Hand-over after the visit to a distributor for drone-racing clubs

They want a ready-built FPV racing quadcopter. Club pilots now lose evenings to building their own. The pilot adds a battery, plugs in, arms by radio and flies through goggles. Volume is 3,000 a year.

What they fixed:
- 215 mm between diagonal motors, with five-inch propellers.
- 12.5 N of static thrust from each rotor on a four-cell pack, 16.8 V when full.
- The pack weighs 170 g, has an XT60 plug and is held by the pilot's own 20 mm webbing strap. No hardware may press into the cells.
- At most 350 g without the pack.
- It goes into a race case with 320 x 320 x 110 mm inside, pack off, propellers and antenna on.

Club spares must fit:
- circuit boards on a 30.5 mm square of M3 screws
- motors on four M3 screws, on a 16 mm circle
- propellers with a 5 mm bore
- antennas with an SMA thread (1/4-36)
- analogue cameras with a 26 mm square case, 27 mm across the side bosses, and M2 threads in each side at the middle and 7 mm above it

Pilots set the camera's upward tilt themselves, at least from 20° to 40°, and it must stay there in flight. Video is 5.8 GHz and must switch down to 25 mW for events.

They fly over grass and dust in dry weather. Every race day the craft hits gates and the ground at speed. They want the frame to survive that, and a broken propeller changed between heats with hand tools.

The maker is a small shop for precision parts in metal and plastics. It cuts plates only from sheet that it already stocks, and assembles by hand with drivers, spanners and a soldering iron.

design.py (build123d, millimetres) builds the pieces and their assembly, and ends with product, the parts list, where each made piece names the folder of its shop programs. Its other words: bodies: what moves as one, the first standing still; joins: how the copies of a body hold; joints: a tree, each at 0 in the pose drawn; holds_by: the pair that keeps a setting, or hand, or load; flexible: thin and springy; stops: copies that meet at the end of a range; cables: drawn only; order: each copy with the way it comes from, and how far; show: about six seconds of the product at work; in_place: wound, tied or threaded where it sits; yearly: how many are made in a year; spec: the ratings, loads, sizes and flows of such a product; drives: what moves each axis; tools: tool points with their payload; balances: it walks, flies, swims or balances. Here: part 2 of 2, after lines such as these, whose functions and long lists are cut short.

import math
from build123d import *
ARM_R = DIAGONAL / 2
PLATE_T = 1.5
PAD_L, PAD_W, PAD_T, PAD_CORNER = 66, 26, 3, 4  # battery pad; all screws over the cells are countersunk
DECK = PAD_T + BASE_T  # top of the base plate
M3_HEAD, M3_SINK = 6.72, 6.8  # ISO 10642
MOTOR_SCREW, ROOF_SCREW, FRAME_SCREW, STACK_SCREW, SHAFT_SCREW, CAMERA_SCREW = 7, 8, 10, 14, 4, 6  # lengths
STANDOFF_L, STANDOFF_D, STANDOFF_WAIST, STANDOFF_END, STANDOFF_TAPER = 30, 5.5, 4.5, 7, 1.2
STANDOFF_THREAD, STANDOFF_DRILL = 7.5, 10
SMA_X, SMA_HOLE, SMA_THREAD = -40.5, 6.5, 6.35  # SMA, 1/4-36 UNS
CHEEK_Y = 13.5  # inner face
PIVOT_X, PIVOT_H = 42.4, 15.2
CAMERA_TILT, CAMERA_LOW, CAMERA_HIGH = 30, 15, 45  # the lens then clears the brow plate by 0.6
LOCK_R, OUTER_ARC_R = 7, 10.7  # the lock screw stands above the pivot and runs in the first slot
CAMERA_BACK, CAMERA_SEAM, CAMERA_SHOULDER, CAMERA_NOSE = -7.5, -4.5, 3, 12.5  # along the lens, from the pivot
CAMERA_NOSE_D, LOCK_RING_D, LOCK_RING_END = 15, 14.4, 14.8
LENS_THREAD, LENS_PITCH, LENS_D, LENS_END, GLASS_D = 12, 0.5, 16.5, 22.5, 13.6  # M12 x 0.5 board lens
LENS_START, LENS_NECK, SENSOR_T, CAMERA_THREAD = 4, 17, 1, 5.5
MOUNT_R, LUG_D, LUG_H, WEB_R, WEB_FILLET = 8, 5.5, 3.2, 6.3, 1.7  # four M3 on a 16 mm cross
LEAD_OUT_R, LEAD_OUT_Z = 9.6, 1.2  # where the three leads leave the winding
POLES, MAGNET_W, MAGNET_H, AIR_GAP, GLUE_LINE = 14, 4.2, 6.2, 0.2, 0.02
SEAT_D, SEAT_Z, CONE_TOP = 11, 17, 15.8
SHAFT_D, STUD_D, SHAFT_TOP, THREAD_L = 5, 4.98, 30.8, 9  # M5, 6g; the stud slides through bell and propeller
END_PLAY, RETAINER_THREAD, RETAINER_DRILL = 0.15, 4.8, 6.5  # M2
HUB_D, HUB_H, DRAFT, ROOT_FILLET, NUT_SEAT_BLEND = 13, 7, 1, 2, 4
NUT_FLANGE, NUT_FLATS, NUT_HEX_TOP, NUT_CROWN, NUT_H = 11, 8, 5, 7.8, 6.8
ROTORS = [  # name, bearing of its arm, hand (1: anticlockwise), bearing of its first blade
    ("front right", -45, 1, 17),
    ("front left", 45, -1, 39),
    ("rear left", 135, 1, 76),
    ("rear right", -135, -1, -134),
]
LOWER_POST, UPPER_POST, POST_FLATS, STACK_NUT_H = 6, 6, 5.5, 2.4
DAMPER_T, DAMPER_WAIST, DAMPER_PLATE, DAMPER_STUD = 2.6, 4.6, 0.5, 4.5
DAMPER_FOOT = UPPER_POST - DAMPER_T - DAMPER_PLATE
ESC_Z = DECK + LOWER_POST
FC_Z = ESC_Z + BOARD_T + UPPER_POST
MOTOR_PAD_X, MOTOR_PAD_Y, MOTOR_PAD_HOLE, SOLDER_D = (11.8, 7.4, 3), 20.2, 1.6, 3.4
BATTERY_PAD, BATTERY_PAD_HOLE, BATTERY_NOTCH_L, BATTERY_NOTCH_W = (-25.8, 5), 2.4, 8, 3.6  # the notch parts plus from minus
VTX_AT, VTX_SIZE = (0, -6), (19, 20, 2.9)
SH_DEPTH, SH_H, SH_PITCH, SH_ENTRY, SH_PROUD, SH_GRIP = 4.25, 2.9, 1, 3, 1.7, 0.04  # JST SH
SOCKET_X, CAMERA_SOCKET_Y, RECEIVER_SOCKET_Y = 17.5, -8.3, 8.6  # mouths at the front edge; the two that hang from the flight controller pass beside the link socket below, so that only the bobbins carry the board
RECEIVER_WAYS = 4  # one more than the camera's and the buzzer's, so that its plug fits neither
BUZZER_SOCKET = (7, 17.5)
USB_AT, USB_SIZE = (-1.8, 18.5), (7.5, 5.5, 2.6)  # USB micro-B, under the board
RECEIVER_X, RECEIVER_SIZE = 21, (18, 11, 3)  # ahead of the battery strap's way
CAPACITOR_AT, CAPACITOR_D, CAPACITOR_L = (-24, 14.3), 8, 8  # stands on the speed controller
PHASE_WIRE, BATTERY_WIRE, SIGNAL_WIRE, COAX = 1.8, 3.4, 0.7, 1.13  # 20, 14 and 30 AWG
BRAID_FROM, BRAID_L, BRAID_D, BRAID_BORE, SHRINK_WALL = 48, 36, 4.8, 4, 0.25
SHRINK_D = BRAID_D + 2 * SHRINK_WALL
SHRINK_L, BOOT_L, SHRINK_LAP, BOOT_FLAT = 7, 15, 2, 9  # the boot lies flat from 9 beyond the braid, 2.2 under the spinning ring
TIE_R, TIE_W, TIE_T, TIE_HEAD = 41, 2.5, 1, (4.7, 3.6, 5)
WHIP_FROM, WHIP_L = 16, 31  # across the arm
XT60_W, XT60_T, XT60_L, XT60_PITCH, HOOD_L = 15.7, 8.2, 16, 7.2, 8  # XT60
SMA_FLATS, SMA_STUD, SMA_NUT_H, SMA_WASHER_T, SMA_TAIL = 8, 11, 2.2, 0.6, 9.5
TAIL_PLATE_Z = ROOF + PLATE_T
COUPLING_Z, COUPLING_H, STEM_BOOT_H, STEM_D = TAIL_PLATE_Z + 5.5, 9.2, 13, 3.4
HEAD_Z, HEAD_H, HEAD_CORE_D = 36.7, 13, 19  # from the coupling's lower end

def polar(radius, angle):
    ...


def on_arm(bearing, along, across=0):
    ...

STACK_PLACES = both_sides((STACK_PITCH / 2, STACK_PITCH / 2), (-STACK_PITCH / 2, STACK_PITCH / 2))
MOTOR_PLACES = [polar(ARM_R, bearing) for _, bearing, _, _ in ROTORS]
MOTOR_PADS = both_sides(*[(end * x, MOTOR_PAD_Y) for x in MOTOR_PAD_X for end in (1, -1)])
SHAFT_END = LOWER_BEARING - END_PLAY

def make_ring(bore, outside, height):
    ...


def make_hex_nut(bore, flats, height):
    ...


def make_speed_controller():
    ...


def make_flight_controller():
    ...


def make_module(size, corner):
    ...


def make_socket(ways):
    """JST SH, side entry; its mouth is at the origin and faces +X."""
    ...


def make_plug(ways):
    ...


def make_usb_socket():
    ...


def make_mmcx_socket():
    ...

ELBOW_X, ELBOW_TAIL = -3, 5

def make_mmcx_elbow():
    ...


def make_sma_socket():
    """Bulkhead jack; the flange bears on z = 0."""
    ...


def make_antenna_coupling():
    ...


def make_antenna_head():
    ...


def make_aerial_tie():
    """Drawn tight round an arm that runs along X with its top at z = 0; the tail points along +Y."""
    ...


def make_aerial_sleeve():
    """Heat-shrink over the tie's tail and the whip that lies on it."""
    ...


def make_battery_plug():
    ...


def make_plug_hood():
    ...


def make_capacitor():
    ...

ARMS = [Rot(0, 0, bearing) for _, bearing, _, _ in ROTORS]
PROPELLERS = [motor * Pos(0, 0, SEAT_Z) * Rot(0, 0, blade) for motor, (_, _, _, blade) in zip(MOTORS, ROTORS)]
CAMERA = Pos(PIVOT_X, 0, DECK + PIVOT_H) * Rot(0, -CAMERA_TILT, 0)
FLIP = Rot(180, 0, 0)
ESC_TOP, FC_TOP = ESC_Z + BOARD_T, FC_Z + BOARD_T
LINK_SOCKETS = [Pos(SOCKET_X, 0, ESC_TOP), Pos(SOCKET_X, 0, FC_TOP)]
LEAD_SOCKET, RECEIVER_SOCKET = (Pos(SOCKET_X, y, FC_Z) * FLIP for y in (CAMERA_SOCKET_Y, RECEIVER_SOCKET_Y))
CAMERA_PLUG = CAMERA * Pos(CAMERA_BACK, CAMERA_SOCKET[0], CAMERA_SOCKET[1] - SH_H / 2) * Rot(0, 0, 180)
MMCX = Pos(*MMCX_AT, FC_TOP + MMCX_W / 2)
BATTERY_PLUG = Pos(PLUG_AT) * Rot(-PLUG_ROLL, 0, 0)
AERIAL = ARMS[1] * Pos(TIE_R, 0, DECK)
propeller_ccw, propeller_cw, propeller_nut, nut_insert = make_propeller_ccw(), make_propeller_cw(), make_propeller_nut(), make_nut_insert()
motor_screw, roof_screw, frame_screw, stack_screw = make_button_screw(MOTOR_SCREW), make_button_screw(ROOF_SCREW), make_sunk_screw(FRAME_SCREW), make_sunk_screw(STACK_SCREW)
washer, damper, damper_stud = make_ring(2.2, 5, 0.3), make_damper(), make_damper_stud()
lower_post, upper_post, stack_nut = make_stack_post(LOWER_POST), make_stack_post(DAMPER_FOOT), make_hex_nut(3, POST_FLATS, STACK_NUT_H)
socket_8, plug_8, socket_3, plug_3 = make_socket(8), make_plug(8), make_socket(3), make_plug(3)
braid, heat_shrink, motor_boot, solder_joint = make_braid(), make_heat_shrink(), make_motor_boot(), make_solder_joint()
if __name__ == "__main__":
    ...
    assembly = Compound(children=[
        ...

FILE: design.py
        *[place * Pos(0, 0, HUB_H) * propeller_nut for place in PROPELLERS],  # Propeller nut
        *[place * Pos(0, 0, HUB_H + NUT_HEX_TOP) * nut_insert for place in PROPELLERS],  # Nut insert
        *[arm * Pos(BRAID_FROM, 0, DECK + SHRINK_D / 2) * braid for arm in ARMS],  # Wire braid
        *[arm * Pos(BRAID_FROM, 0, DECK + SHRINK_D / 2) * Rot(0, 90, 0) * heat_shrink for arm in ARMS],  # Heat shrink
        *[arm * Pos(BRAID_FROM + BRAID_L, 0, DECK + SHRINK_D / 2) * motor_boot for arm in ARMS],  # Motor boot
        *[Pos(x, y, PAD_T) * FLIP * stack_screw for x, y in STACK_PLACES],  # Stack screw
        *[Pos(x, y, DECK) * lower_post for x, y in STACK_PLACES],  # Lower post
        Pos(0, 0, ESC_Z) * make_speed_controller(),  # Speed controller-1
        *[Pos(x, y, ESC_Z) * Rot(0, 0, 180 * (y < 0)) * solder_joint for x, y in MOTOR_PADS],  # Solder joint
        *[Pos(x, y, ESC_TOP) * upper_post for x, y in STACK_PLACES],  # Upper post
        *[Pos(x, y, ESC_TOP + DAMPER_FOOT) * damper for x, y in STACK_PLACES],  # Damper
        *[Pos(x, y, FC_Z) * damper_stud for x, y in STACK_PLACES],  # Damper stud
        Pos(0, 0, FC_Z) * make_flight_controller(),  # Flight controller-1
        *[Pos(x, y, FC_TOP) * stack_nut for x, y in STACK_PLACES],  # Stack nut
        Pos(*VTX_AT, FC_TOP) * make_module(VTX_SIZE, 0.8),  # Video transmitter-1
        MMCX * make_mmcx_socket(),  # MMCX socket-1
        MMCX * make_mmcx_elbow(),  # MMCX elbow-1
        Pos(*USB_AT, FC_Z) * Rot(0, 180, 0) * make_usb_socket(),  # USB socket-1
        *[place * socket_8 for place in LINK_SOCKETS],  # Link socket
        *[place * plug_8 for place in LINK_SOCKETS],  # Link plug
        *[place * socket_3 for place in (LEAD_SOCKET, Pos(*BUZZER_SOCKET, FC_TOP) * Rot(0, 0, 90))],  # Lead socket
        *[place * plug_3 for place in (LEAD_SOCKET, CAMERA_PLUG)],  # Lead plug
        RECEIVER_SOCKET * make_socket(RECEIVER_WAYS),  # Receiver socket-1
        RECEIVER_SOCKET * make_plug(RECEIVER_WAYS),  # Receiver plug-1
        Pos(RECEIVER_X, 0, DECK) * make_module(RECEIVER_SIZE, 1.6),  # Receiver-1
        AERIAL * make_aerial_tie(),  # Aerial tie-1
        AERIAL * make_aerial_sleeve(),  # Aerial sleeve-1
        Pos(*CAPACITOR_AT, ESC_TOP) * make_capacitor(),  # Capacitor-1
        BATTERY_PLUG * make_battery_plug(),  # Battery plug-1
        BATTERY_PLUG * make_plug_hood(),  # Plug hood-1
        Pos(SMA_X, 0, TAIL_PLATE_Z) * make_sma_socket(),  # SMA socket-1
        Pos(SMA_X, 0, TAIL_PLATE_Z + PLATE_T) * make_ring(SMA_HOLE, 9, SMA_WASHER_T),  # SMA washer-1
        Pos(SMA_X, 0, TAIL_PLATE_Z + PLATE_T + SMA_WASHER_T) * make_hex_nut(SMA_THREAD, SMA_FLATS, SMA_NUT_H),  # SMA nut-1
        Pos(SMA_X, 0, COUPLING_Z) * make_antenna_coupling(),  # Antenna coupling-1
        Pos(SMA_X, 0, COUPLING_Z + HEAD_Z) * make_antenna_head(),  # Antenna head-1
    ])


def run(body, *points, first=None, last=None):
    """A lead's way through points, each with its heading."""
    points = [Vector(p) for p in points]
    headings = [(c - b).normalized() * (b - a).length + (b - a).normalized() * (c - b).length for a, b, c in zip(points, points[1:], points[2:])]
    headings = [Vector(first) if first else points[1] - points[0], *headings, Vector(last) if last else points[-1] - points[-2]]
    return [[body, [round(v, 2) for v in p], [round(v, 3) for v in h.normalized()]] for p, h in zip(points, headings)]


def at(place, *point):
    return (place * Pos(*point)).position


def heading(place, *way):
    return at(place, *way) - place.position


def phase_lead(rotor, phase):
    """Along the arm, outside standoff and post, and close under the speed controller's open edge to its pad; the strap has 2.8 of room below."""
    sx, sy = (math.copysign(1, v) for v in MOTOR_PLACES[rotor])
    flat, across, up = ((-1.85, -0.92, -0.55), (1.85, 0.92, -0.55), (0, 0, 1.05))[phase]
    bundle, braid_end = SHRINK_D / 2 + up, BRAID_FROM + BRAID_L
    arm = [(*on_arm(45, r, v), height) for r, v, height in ((ARM_R - LEAD_OUT_R, flat, LEAD_OUT_Z), (braid_end + BOOT_FLAT, flat, LEAD_OUT_Z), (braid_end, across, bundle),
                                                            (BRAID_FROM, across, bundle), (BRAID_FROM + SHRINK_LAP - SHRINK_L, across, bundle))]
    *bends, (u, v, w) = ([(24.4, 25.2, 4.5), (17.7, 23.2, 4.9), (-0.9, -0.5, 0)],
                         [(22.8, 26.7, 3.6), (16.2, 20.8, 2), (12.8, 19.4, 2.8), (-0.9, 0.4, 0.1)],
                         [(23.9, 26.1, 6.1), (19.5, 23.3, 6.7), (14.5, 19.5, 4.8), (11.2, 17.7, 4.1), (7, 17.5, 4), (-0.6, 0.75, 0.25)])[phase]
    points = [*arm, *bends, (MOTOR_PAD_X[phase], MOTOR_PAD_Y, LOWER_POST - 1.4)]
    way = run("frame", *[(sx * x, sy * y, DECK + height) for x, y, height in points], last=(sx * u, sy * v, w))
    for point in way[:len(arm)]:
        point[2] = [-sx * 0.707, -sy * 0.707, 0]
    return {"d": PHASE_WIRE, "finish": "black rubber", "through": way}


def battery_lead(side, finish, *sag):
    """Its stripped end is turned up through the pad's hole, which takes the pull, and soldered from above."""
    pad = (BATTERY_PAD[0], side * BATTERY_PAD[1], ESC_Z - BATTERY_WIRE / 2)
    return {"d": BATTERY_WIRE, "finish": finish, "through": run("frame", pad, (pad[0] - 4, *pad[1:]), *sag, at(BATTERY_PLUG, 0, 0, side * XT60_PITCH / 2), at(BATTERY_PLUG, -HOOD_L, 0, side * XT60_PITCH / 2), last=(-1, 0, 0))}


def link_lead(way):
    y, x, low, high = (way - 3.5) * SH_PITCH, SOCKET_X + SH_PROUD, ESC_TOP + SH_H / 2, FC_TOP + SH_H / 2
    colour = ("red", "black", "yellow", "green", "white", "white", "white", "white")[way]
    return {"d": SIGNAL_WIRE, "finish": colour + " plastic", "through": run("frame", (x, y, low), (x + (high - low) / 2, y, (low + high) / 2), (x, y, high), first=(1, 0, 0), last=(-1, 0, 0))}


LEAD_COLOURS = ("red plastic", "black plastic", "yellow plastic", "white plastic")


def camera_lead(way):
    """Coiled behind the camera; drawn out, it reaches the camera lifted clear of the frame."""
    y = (way - 1) * SH_PITCH
    start, end = at(LEAD_SOCKET, SH_PROUD, y, SH_H / 2), at(CAMERA_PLUG, SH_PROUD, y, SH_H / 2)
    centre_x, radius, quarters = 28.5, 3.7, 8
    coil = [(centre_x + u, start.Y + (end.Y - start.Y) * k / (quarters - 1), start.Z - radius + v) for k in range(quarters) for u, v in [polar(radius, 90 - 90 * k)]]
    through = run("frame", start, *coil, end, first=(1, 0, 0), last=heading(CAMERA, 1, 0, 0))
    through[-1][0] = "camera"
    return {"d": SIGNAL_WIRE, "finish": LEAD_COLOURS[way], "through": through}


def receiver_lead(way):
    step = ((RECEIVER_WAYS - 1) / 2 - way) * SH_PITCH
    start, end = at(RECEIVER_SOCKET, SH_PROUD, -step, SH_H / 2), Vector(RECEIVER_X + 6 + step, RECEIVER_SIZE[1] / 2, DECK + RECEIVER_SIZE[2] / 2)
    through = run("frame", start, (24.4 + step / 2, 9.6 + step, DECK + 10.4), (26.8 + step, 10.4 + step / 2, DECK + 4.8), end, first=(1, 0, 0), last=(0, -1, 0))
    return {"d": SIGNAL_WIRE, "finish": LEAD_COLOURS[way], "through": through}


WHIP_Z = TIE_T + COAX / 2
AERIAL_WAY = run("frame", (RECEIVER_X, RECEIVER_SIZE[1] / 2, DECK + 0.7), (RECEIVER_X, 16, DECK + 0.7), at(AERIAL, -10, 5.5, 0.7), at(AERIAL, -3, 10.5, 1.7),
                 at(AERIAL, 0, WHIP_FROM, WHIP_Z), at(AERIAL, 0, WHIP_FROM + 1, WHIP_Z), at(AERIAL, 0, WHIP_FROM + WHIP_L, WHIP_Z), first=(0, 1, 0))
# The pigtail has a loop of slack, to lift the tail plate before the elbow is pulled
COAX_LOOP = [(-17.5 + u, 7 + v, DECK + 19) for u, v in (polar(4.5, angle) for angle in (120, 60, 0, -55))]
COAX_WAY = run("frame", (SMA_X, 0, TAIL_PLATE_Z - SMA_TAIL), (-38.5, 0, DECK + 16.5), (-33, 0.5, DECK + 14), (-26, 5, DECK + 15.5), *COAX_LOOP, (-19, 0.5, DECK + 18), at(MMCX, ELBOW_X, ELBOW_TAIL, 0),
               first=(0, 0, -1), last=(0, -1, 0))


def copies(name, count, first=1):
    return [f"{name}-{k}" for k in range(first, first + count)]


def thread(male, d, pitch, start, end):
    return {"male": male, "d": d, "pitch": pitch, "from": list(start), "to": list(end)}


def z_thread(male, d, pitch, start, end):
    return thread(male, d, pitch, (0, 0, start), (0, 0, end))


def bought(name, material, finish, grams, *threads):
    return {"bought": name, "material": material, "finish": finish, "grams": grams, **({"threads": list(threads)} if threads else {})}


def locked_screw(head, d, pitch, length, finish, sunk=0, lock="thread lock"):
    """Every screw is locked against the motors' shaking."""
    return bought(f"{head} M{d} x {length}, with {lock}", "steel", finish, round(0.0054 * d * d * (length + 1.7 * d - 2 * sunk), 2), z_thread(True, d, pitch, -sunk, -length))


def magnets(k):
    return [name for pole in ("North", "South") for name in copies(f"{pole} magnet", POLES // 2, POLES // 2 * k + 1)]


def rotor_copies(k):
    n = k + 1
    propeller = f"Propeller {'CCW' if ROTORS[k][2] > 0 else 'CW'}-{k // 2 + 1}"
    return [f"Motor shaft-{n}", f"Motor bell-{n}", f"Flux ring-{n}", *magnets(k), *copies("Bearing inner ring", 2, 2 * k + 1),
            f"Shaft washer-{n}", f"Shaft screw-{n}", propeller, f"Propeller nut-{n}", f"Nut insert-{n}"]


def motor_joins(k):
    n = k + 1
    return [[f"Stator core-{n}", f"Motor base-{n}", "glue"], [f"Motor shaft-{n}", f"Motor bell-{n}", "press"], [f"Flux ring-{n}", f"Motor bell-{n}", "glue"],
            *[[ring, f"Motor base-{n}", "press"] for ring in copies("Bearing outer ring", 2, 2 * k + 1)],
            *[[magnet, f"Flux ring-{n}", "glue"] for magnet in magnets(k)],
            [f"Motor boot-{n}", "Base plate-1", "glue"],  # a strip of double-sided tape keeps the leads down
            [f"Nut insert-{n}", f"Propeller nut-{n}", "crimp"],
            *[[f"{sleeve}-{n}", f"Wire braid-{n}", "crimp"] for sleeve in ("Heat shrink", "Motor boot")]]  # shrunk on by heat, over the braid and the three leads


UP, DOWN = [0, 0, 1], [0, 0, -1]


def put(names, way=UP, travel=20):
    return {"put": [names] if isinstance(names, str) else list(names), "from": [round(v, 4) for v in way], "travel": travel}


def motor_steps(k):
    n, outward = k + 1, (*polar(1, ROTORS[k][1]), 0)
    return [
        # Once its glue has set, each rotor is spun and balanced to G6.3 with epoxy putty in two planes, inside the spigot and between the magnets' free ends
        {"group": f"rotor {n}", "steps": [{"put": [f"Motor bell-{n}"]}, put(f"Motor shaft-{n}", DOWN, 25), put(f"Flux ring-{n}", DOWN, 12), put(magnets(k), DOWN, 12)]},
        {"group": f"motor {n}", "steps": [
            {"put": [f"Motor base-{n}"]},
            put([f"Bearing outer ring-{2 * n - 1}", f"Bearing inner ring-{2 * n - 1}"], DOWN, 10),
            put([f"Bearing outer ring-{2 * n}", f"Bearing inner ring-{2 * n}"], UP, 10),
            put([f"Stator core-{n}", f"Stator winding-{n}"], UP, 15),
            put(f"@rotor {n}"), put(f"Shaft washer-{n}", DOWN, 8), put(f"Shaft screw-{n}", DOWN, 10)]},
        put(f"@motor {n}"), put(copies("Motor screw", 4, 4 * k + 1), DOWN, 12),
        {"group": f"sleeve {n}", "steps": [{"put": [f"Wire braid-{n}"]}, put(f"Motor boot-{n}", outward, 6), put(f"Heat shrink-{n}", [-v for v in outward], 6)]},
        put(f"@sleeve {n}", [-v for v in outward[:2]] + [0.2], 10),  # slid over the motor's leads before they are soldered
    ]


LAMINATE = {"material": "phenolic laminate", "finish": "#34353a plastic"}
RED = "#b3202a anodised aluminium"
CAMERA_UNIT = "FPV camera, 1/3 inch CCD, 26 mm case, 5 V 0.4 W, with 2.5 mm M12 lens"
STATOR_UNIT = "wound motor stator 2206, 12 slots, 2600 KV, 16.8 V 40 A"
NUT_UNIT = "flanged nylon-insert lock nut M5, aluminium"
ANTENNA_UNIT = "5.8 GHz circularly polarised antenna, SMA plug"
BOBBIN_UNIT = "anti-vibration bobbin M3 x 6, female and male, silicone 30 Shore A, with thread lock"
PAN, BUTTON, SUNK = ("cross-recessed pan head screw", 2, 0.4), ("socket button head screw", 3, 0.5), ("socket countersunk screw", 3, 0.5)
PLUG_UNIT = "XT60H battery plug 60 A, with hood"
SMA_PITCH = 25.4 / 36
CAMERA_COPIES = ["Camera case-1", "Camera back-1", "Camera sensor-1", "Camera lens-1", "Lens lock ring-1", "Lens glass-1"]
VOLTS, RATED_AMPS, PEAK_AMPS, KV, FULL_RPM = 16.8, 30, 40, 2600, 28000
TORQUE_CONSTANT = 60 / (2 * math.pi * KV)
THRUST, BATTERY_KG = 12.5, 0.17  # newtons a rotor, held still at 25,000 rpm and peak current (in flight it runs on to full speed); four cells, 1300 mAh

product = {
    "name": "FPV racing quadcopter, 215 mm",
    "yearly": 3000,
    "pieces": {
        "Base plate": {"folder": "base_plate", "material": "carbon fibre", "finish": "#34353a plastic"},  # cut to this drawing by a carbon supplier, with fibres along all four arms
        "Roof rail": {"folder": "roof_rail", **LAMINATE},
        "Brow plate": {"folder": "brow_plate", **LAMINATE},
        "Tail plate": {"folder": "tail_plate", **LAMINATE},
        "Camera cheek": {"folder": "camera_cheek", **LAMINATE},
        "Battery pad": {"folder": "battery_pad", "material": "foam", "finish": "black rubber"},  # self-adhesive, closed cells
        "Standoff": {"folder": "standoff", "material": "aluminium 6061-T6", "finish": RED,
                     "threads": [z_thread(False, 3, 0.5, 0, STANDOFF_THREAD), z_thread(False, 3, 0.5, STANDOFF_L, STANDOFF_L - STANDOFF_THREAD)]},
        "Motor base": {"folder": "motor_base", "material": "aluminium 7075-T6", "finish": RED,
                       "threads": [thread(False, 3, 0.5, (*polar(MOUNT_R, 90 * k), 0), (*polar(MOUNT_R, 90 * k), LUG_H)) for k in range(4)]},
        "Motor bell": {"folder": "motor_bell", "material": "aluminium 7075-T6", "finish": RED},
        "Flux ring": {"folder": "flux_ring", "material": "mild steel S235", "finish": "black paint"},
        "Motor shaft": {"folder": "motor_shaft", "material": "stainless steel 420", "finish": "stainless steel",
                        "threads": [z_thread(True, 5, 0.8, SHAFT_TOP, SHAFT_TOP - THREAD_L), z_thread(False, 2, 0.4, SHAFT_END, SHAFT_END + RETAINER_THREAD)]},
        "Propeller CCW": {"folder": "propeller_ccw", "material": "PC", "finish": "#14152b plastic"},
        "Propeller CW": {"folder": "propeller_cw", "material": "PC", "finish": "#14152b plastic"},
        "Speed controller": {"folder": "speed_controller", "material": "FR4", "finish": "black plastic"},
        "Flight controller": {"folder": "flight_controller", "material": "FR4", "finish": "white plastic"},
        "Stator core": bought(STATOR_UNIT, "electrical steel", "#2f5a3c paint", 6.7),
        "Stator winding": bought(STATOR_UNIT, "copper", "copper", 4.6),
        **{f"{pole} magnet": bought(f"arc magnet N52H, 120 C, 26 x 22.4 x 6.2, 4.2 wide, magnetised radially, {pole.lower()} inward", "neodymium", "nickel", 0.35) for pole in ("North", "South")},
        "Bearing outer ring": {"bought": "BEARING 684"},
        "Bearing inner ring": {"bought": "BEARING 684"},
        "Shaft washer": {"bought": "ISO7089 M2"},
        "Shaft screw": locked_screw(*PAN, SHAFT_SCREW, "zinc steel"),
        "Camera screw": locked_screw(*PAN, CAMERA_SCREW, "blackened steel", lock="nylon patch"),  # fitted dry: the patch grips by friction, spares the case's ABS and holds again after each setting
        "Motor screw": locked_screw(*BUTTON, MOTOR_SCREW, "blackened steel"),
        "Roof screw": locked_screw(*BUTTON, ROOF_SCREW, "blackened steel"),
        "Stack screw": locked_screw(*SUNK, STACK_SCREW, "blackened steel", (M3_HEAD - 3) / 2),
        "Frame screw": locked_screw(*SUNK, FRAME_SCREW, "blackened steel", (M3_HEAD - 3) / 2),
        "Propeller nut": bought(NUT_UNIT, "aluminium", RED, 0.7, z_thread(False, 5, 0.8, 0, NUT_HEX_TOP)),
        "Nut insert": bought(NUT_UNIT, "PA6", "#d0d2d6 plastic", 0.03),
        "Lower post": bought("hexagon spacer M3 x 6, nylon, tapped through", "PA6", "black plastic", 0.13, z_thread(False, 3, 0.5, 0, LOWER_POST)),
        "Upper post": bought(BOBBIN_UNIT, "steel", "blackened steel", 0.45, z_thread(False, 3, 0.5, 0, DAMPER_FOOT)),
        "Damper": bought(BOBBIN_UNIT, "silicone", "black rubber", 0.05),
        "Damper stud": bought(BOBBIN_UNIT, "steel", "blackened steel", 0.3, z_thread(True, 3, 0.5, DAMPER_STUD, 0)),
        "Stack nut": bought("hexagon nut M3, nylon, self-locking", "PA6", "black plastic", 0.05, z_thread(False, 3, 0.5, 0, STACK_NUT_H)),
        "Solder joint": bought("solder SAC305", "tin", "tin", 0.08),
        "Video transmitter": bought("shielded 5.8 GHz video transmitter module, 25 to 200 mW, 5 V 1.5 W", "nickel silver", "nickel", 2.5),
        "MMCX socket": bought("MMCX board socket, side entry", "brass", "gold", 0.4),
        "MMCX elbow": bought("MMCX elbow plug for 1.13 coaxial cable", "brass", "gold", 0.5),
        "USB socket": bought("USB micro-B board socket", "stainless steel", "nickel", 0.3),
        "Link socket": bought("JST SH board socket, 8 ways, side entry", "PA6", "white plastic", 0.2),
        "Link plug": bought("JST SH plug, 8 ways", "PA6", "white plastic", 0.15),
        "Lead socket": bought("JST SH board socket, 3 ways, side entry", "PA6", "white plastic", 0.1),
        "Lead plug": bought("JST SH plug, 3 ways", "PA6", "white plastic", 0.06),
        "Receiver socket": bought(f"JST SH board socket, {RECEIVER_WAYS} ways, side entry", "PA6", "white plastic", 0.12),
        "Receiver plug": bought(f"JST SH plug, {RECEIVER_WAYS} ways", "PA6", "white plastic", 0.08),
        "Receiver": bought("2.4 GHz serial receiver with coaxial whip aerial, sleeved, 4 to 6 V 0.2 W", "FR4", "black plastic", 1.5),
        "Aerial tie": {**bought("cable tie 2.5 x 100, nylon, 80 N", "PA6", "black plastic", 0.3), "flexible": True},
        "Aerial sleeve": bought("heat-shrink tube 3 mm, 32 long", "polyolefin", "black rubber", 0.1),
        "Capacitor": bought("solid polymer capacitor 330 uF 25 V, 18 milliohms, sleeved, 8 x 8", "aluminium", "black plastic", 0.7),
        "Battery plug": bought(PLUG_UNIT, "PA6", "#f5a623 plastic", 3.6),
        "Plug hood": bought(PLUG_UNIT, "PA6", "#4a4b55 plastic", 0.7),
        "Wire braid": bought("braided polyester sleeving 5 mm", "PET", "black plastic", 0.2),
        "Heat shrink": bought("heat-shrink tube 6 mm, 7 long", "polyolefin", "black rubber", 0.05),
        "Motor boot": bought("heat-shrink tube 6 mm, 15 long", "polyolefin", "black rubber", 0.08),
        "SMA socket": bought("SMA bulkhead jack for 1.13 coaxial cable", "brass", "gold", 3, z_thread(True, SMA_THREAD, SMA_PITCH, SMA_STUD, 0)),
        "SMA washer": bought("lock washer for SMA jack, 6.5 x 9 x 0.6", "brass", "gold", 0.15),
        "SMA nut": bought("nut for SMA jack, 1/4-36", "brass", "gold", 0.45, z_thread(False, SMA_THREAD, SMA_PITCH, 0, SMA_NUT_H)),
        "Antenna coupling": bought(ANTENNA_UNIT, "brass", "nickel", 2.5, z_thread(False, SMA_THREAD, SMA_PITCH, 0, TAIL_PLATE_Z + SMA_STUD - COUPLING_Z)),
        "Antenna head": bought(ANTENNA_UNIT, "ABS", "#222226 plastic", 6.5),
        "Camera case": bought(CAMERA_UNIT, "ABS", "black plastic", 3.5, thread(False, LENS_THREAD, LENS_PITCH, (CAMERA_NOSE, 0, 0), (CAMERA_SHOULDER, 0, 0)),
                              *[thread(False, 2, 0.4, (0, side * CHEEK_Y, z), (0, side * (CHEEK_Y - CAMERA_THREAD), z)) for side in (1, -1) for z in (0, LOCK_R)]),
        "Camera back": bought(CAMERA_UNIT, "ABS", "black plastic", 1.5),
        "Camera sensor": bought(CAMERA_UNIT, "FR4", "green plastic", 3),
        "Camera lens": bought(CAMERA_UNIT, "aluminium", "black paint", 4, z_thread(True, LENS_THREAD, LENS_PITCH, LENS_START, LENS_NECK)),
        "Lens lock ring": bought(CAMERA_UNIT, "ABS", "black plastic", 0.2, z_thread(False, LENS_THREAD, LENS_PITCH, CAMERA_NOSE, LOCK_RING_END)),
        "Lens glass": bought(CAMERA_UNIT, "glass", "#24141a plastic", 0.6),
    },
    "bodies": {
        "frame": ["Base plate-1"],
        **{f"{name} rotor": rotor_copies(k) for k, (name, _, _, _) in enumerate(ROTORS)},
        "camera": [*CAMERA_COPIES, *copies("Camera screw", 4), "Lead plug-2"],
    },
    "joins": [
        *[join for k in range(4) for join in motor_joins(k)],
        ["Battery pad-1", "Base plate-1", "glue"],
        ["Receiver-1", "Base plate-1", "glue"],  # double-sided tape
        ["Aerial tie-1", "Base plate-1", "tie"],
        ["Aerial sleeve-1", "Aerial tie-1", "crimp"],  # shrunk on by heat
        *[[joint, "Speed controller-1", "solder"] for joint in (*copies("Solder joint", 12), "Link socket-1", "Capacitor-1")],
        *[[part, "Flight controller-1", "solder"] for part in ("Video transmitter-1", "MMCX socket-1", "USB socket-1", "Link socket-2", *copies("Lead socket", 2), "Receiver socket-1")],
        *[[f"{kind} plug-{n}", f"{kind} socket-{n}", "press"] for kind, n in (("Link", 1), ("Link", 2), ("Lead", 1), ("Receiver", 1))],  # the plugs hold by friction nibs, and pull out by hand
        ["Lead plug-2", "Camera back-1", "press"],
        ["Lens glass-1", "Camera lens-1", "glue"],
        ["MMCX elbow-1", "MMCX socket-1", "press"],  # it snaps in by a split ring, and can swivel
    ],
    "joints": [
        *[{"name": name, "type": "hinge", "on": "frame", "moves": f"{name} rotor", "at": [x, y, DECK + SEAT_Z], "axis": [0, 0, hand]} for (name, _, hand, _), (x, y) in zip(ROTORS, MOTOR_PLACES)],
        {"name": "camera tilt", "type": "hinge", "on": "frame", "moves": "camera", "at": [PIVOT_X, 0, DECK + PIVOT_H], "axis": [0, -1, 0],
         "range": [CAMERA_LOW - CAMERA_TILT, CAMERA_HIGH - CAMERA_TILT], "holds_by": ["Camera screw-2", "Camera cheek-1"]},
    ],
    "stops": [{"joint": "camera tilt", "at": end - CAMERA_TILT, "between": ["Camera screw-2", "Camera cheek-1"]} for end in (CAMERA_LOW, CAMERA_HIGH)],
    "drives": [{"joint": name, "by": [f"Stator core-{k + 1}", f"Flux ring-{k + 1}"], "rated": round(TORQUE_CONSTANT * RATED_AMPS, 2), "peak": round(TORQUE_CONSTANT * PEAK_AMPS, 2),
                "speed": FULL_RPM * 6, "brake": False} for k, (name, _, _, _) in enumerate(ROTORS)],
    "tools": [{"on": "Battery pad-1", "at": [0, 0, 0], "payload_kg": BATTERY_KG}],
    "balances": True,
    # Rails
    #   14.8 V, 16.8 V full: four cells through the XT60 and two 14 AWG leads to the speed controller, 5 A hovering, 120 to 160 A for seconds;
    #     330 uF of polymer and 180 uF of ceramic capacitors hold it, and an 18 V suppressor diode keeps its spikes under the transistors' 30 V
    #   14.8 V, 0.3 A: from there through the eight-way link to the flight controller
    #   10 V, 0.03 A: regulator on the speed controller, for its four gate drivers
    #   3.3 V, 0.1 A: step-down converter on the speed controller, for its four processors and the current amplifier
    #   5 V, 0.6 A of 2 A: step-down converter on the flight controller, for camera, video transmitter and buzzer socket
    #   4.6 V, 0.25 A: from that 5 V or from USB, each through a diode, for the receiver and the next rail; USB feeds nothing else
    #   3.3 V, 0.2 A: regulator on the flight controller, for its processor, inertial sensor, display chip and log
    # Each motor: its own bridge of six 100 A, 1 milliohm transistors, 30 A steady and 40 A peak, through three 20 AWG leads along its arm; throttle comes by the link.
    # The motors have no encoder or brake: the bridge reads the idle phase's voltage, and brakes by shorting the winding.
    # Camera: three-way lead (5 V, ground, video) to the display chip. Transmitter: coaxial lead from its MMCX socket to the SMA socket.
    # Receiver: four-way lead (4.6 V, ground, telemetry, commands) to the processor, and a coaxial lead to its whip. Inertial sensor, shunt and voltage divider are on the boards.
    # The pilot brings battery and strap. Such a craft has no fuse; the display warns of low voltage.
    # There is no stop button: the radio's arming switch or a lost signal stops the bridges, and the XT60 isolates them.
    "cables": [
        *[phase_lead(rotor, phase) for rotor in range(4) for phase in range(3)],
        battery_lead(1, "#d8232a rubber", (-44, 3, DECK + 3.2), (-61, -0.5, DECK + 1), (-81, -8, DECK + 1.5), (-94, -15, DECK + 5.8)),
        battery_lead(-1, "black rubber", (-42, -4.4, DECK + 3), (-57, -5, DECK + 0.5), (-77, -11.5, DECK), (-92, -19, DECK + 2.8)),
        *[link_lead(way) for way in range(8)],
        *[camera_lead(way) for way in range(3)],
        *[receiver_lead(way) for way in range(RECEIVER_WAYS)],
        *[{"d": COAX, "finish": "black plastic", "through": way} for way in (COAX_WAY, AERIAL_WAY)],
    ],
    "order": [
        {"put": ["Base plate-1"]},
        *[step for k in range(4) for step in motor_steps(k)],
        put("Receiver-1"), {"put": ["Aerial tie-1"], "in_place": "tied"}, put("Aerial sleeve-1", heading(AERIAL, 0, 1, 0), WHIP_L + 2),
        put(copies("Stack screw", 4), DOWN, 18), put(copies("Lower post", 4)),
        {"group": "speed controller", "steps": [{"put": ["Speed controller-1"]}, put("Link socket-1"), put(["Battery plug-1", "Plug hood-1"], (-1, 0, 0)), put("Capacitor-1"), put(copies("Solder joint", 12), DOWN, 5)]},
        put("@speed controller"), put("Link plug-1", (1, 0, 0), 6),
        *[put([f"Upper post-{n}", f"Damper-{n}", f"Damper stud-{n}"]) for n in range(1, 5)],
        {"group": "flight controller", "steps": [{"put": ["Flight controller-1"]}, put(["Video transmitter-1", "MMCX socket-1", "Link socket-2", "Lead socket-2"]), put(["USB socket-1", "Lead socket-1", "Receiver socket-1"], DOWN)]},
        put("@flight controller"), put(copies("Stack nut", 4)), put(["Link plug-2", "Lead plug-1", "Receiver plug-1"], (1, 0, 0), 6),
        put(copies("Standoff", 6)), put(copies("Frame screw", 6), DOWN, 14),
        {"group": "camera", "steps": [{"put": CAMERA_COPIES}, put("Camera cheek-1", (0, 1, 0), 5), put(copies("Camera screw", 2), (0, 1, 0), 8),
                                      put("Camera cheek-2", (0, -1, 0), 5), put(copies("Camera screw", 2, 3), (0, -1, 0), 8),
                                      put("Lead plug-2", heading(CAMERA, -1, 0, 0), 6)]},  # plugged in with the camera held over its place
        put("@camera", UP, 45), put(copies("Roof rail", 2)), put("Brow plate-1"),
        {"group": "tail", "steps": [{"put": ["Tail plate-1"]}, put("SMA socket-1", DOWN), put("SMA washer-1"), put("SMA nut-1")]},
        put("@tail"), put(copies("Roof screw", 6)), put("MMCX elbow-1", (-1, 0, 0), 5), put(["Antenna coupling-1", "Antenna head-1"]), put("Battery pad-1", DOWN, 5),
        put([*copies("Propeller CCW", 2), *copies("Propeller CW", 2)]),
        *[put([f"Propeller nut-{n}", f"Nut insert-{n}"]) for n in range(1, 5)],
    ],
    "show": [
        {"move": {"camera tilt": CAMERA_LOW - CAMERA_TILT}, "seconds": 0.7},
        {"move": {"camera tilt": 10}, "seconds": 0.8},
        {"move": {name: 360 for name, _, _, _ in ROTORS}, "seconds": 1.5},
        {"move": {name: 2520 for name, _, _, _ in ROTORS}, "seconds": 3, "steady": True},
    ],
    "spec": {"grams": 310,
             "volts": VOLTS,
             "loads": [{"on": f"Motor bell-{n}", "newtons": THRUST, "way": UP, "at": [x, y, DECK + SEAT_Z]} for n, (x, y) in enumerate(MOTOR_PLACES, 1)]},
}
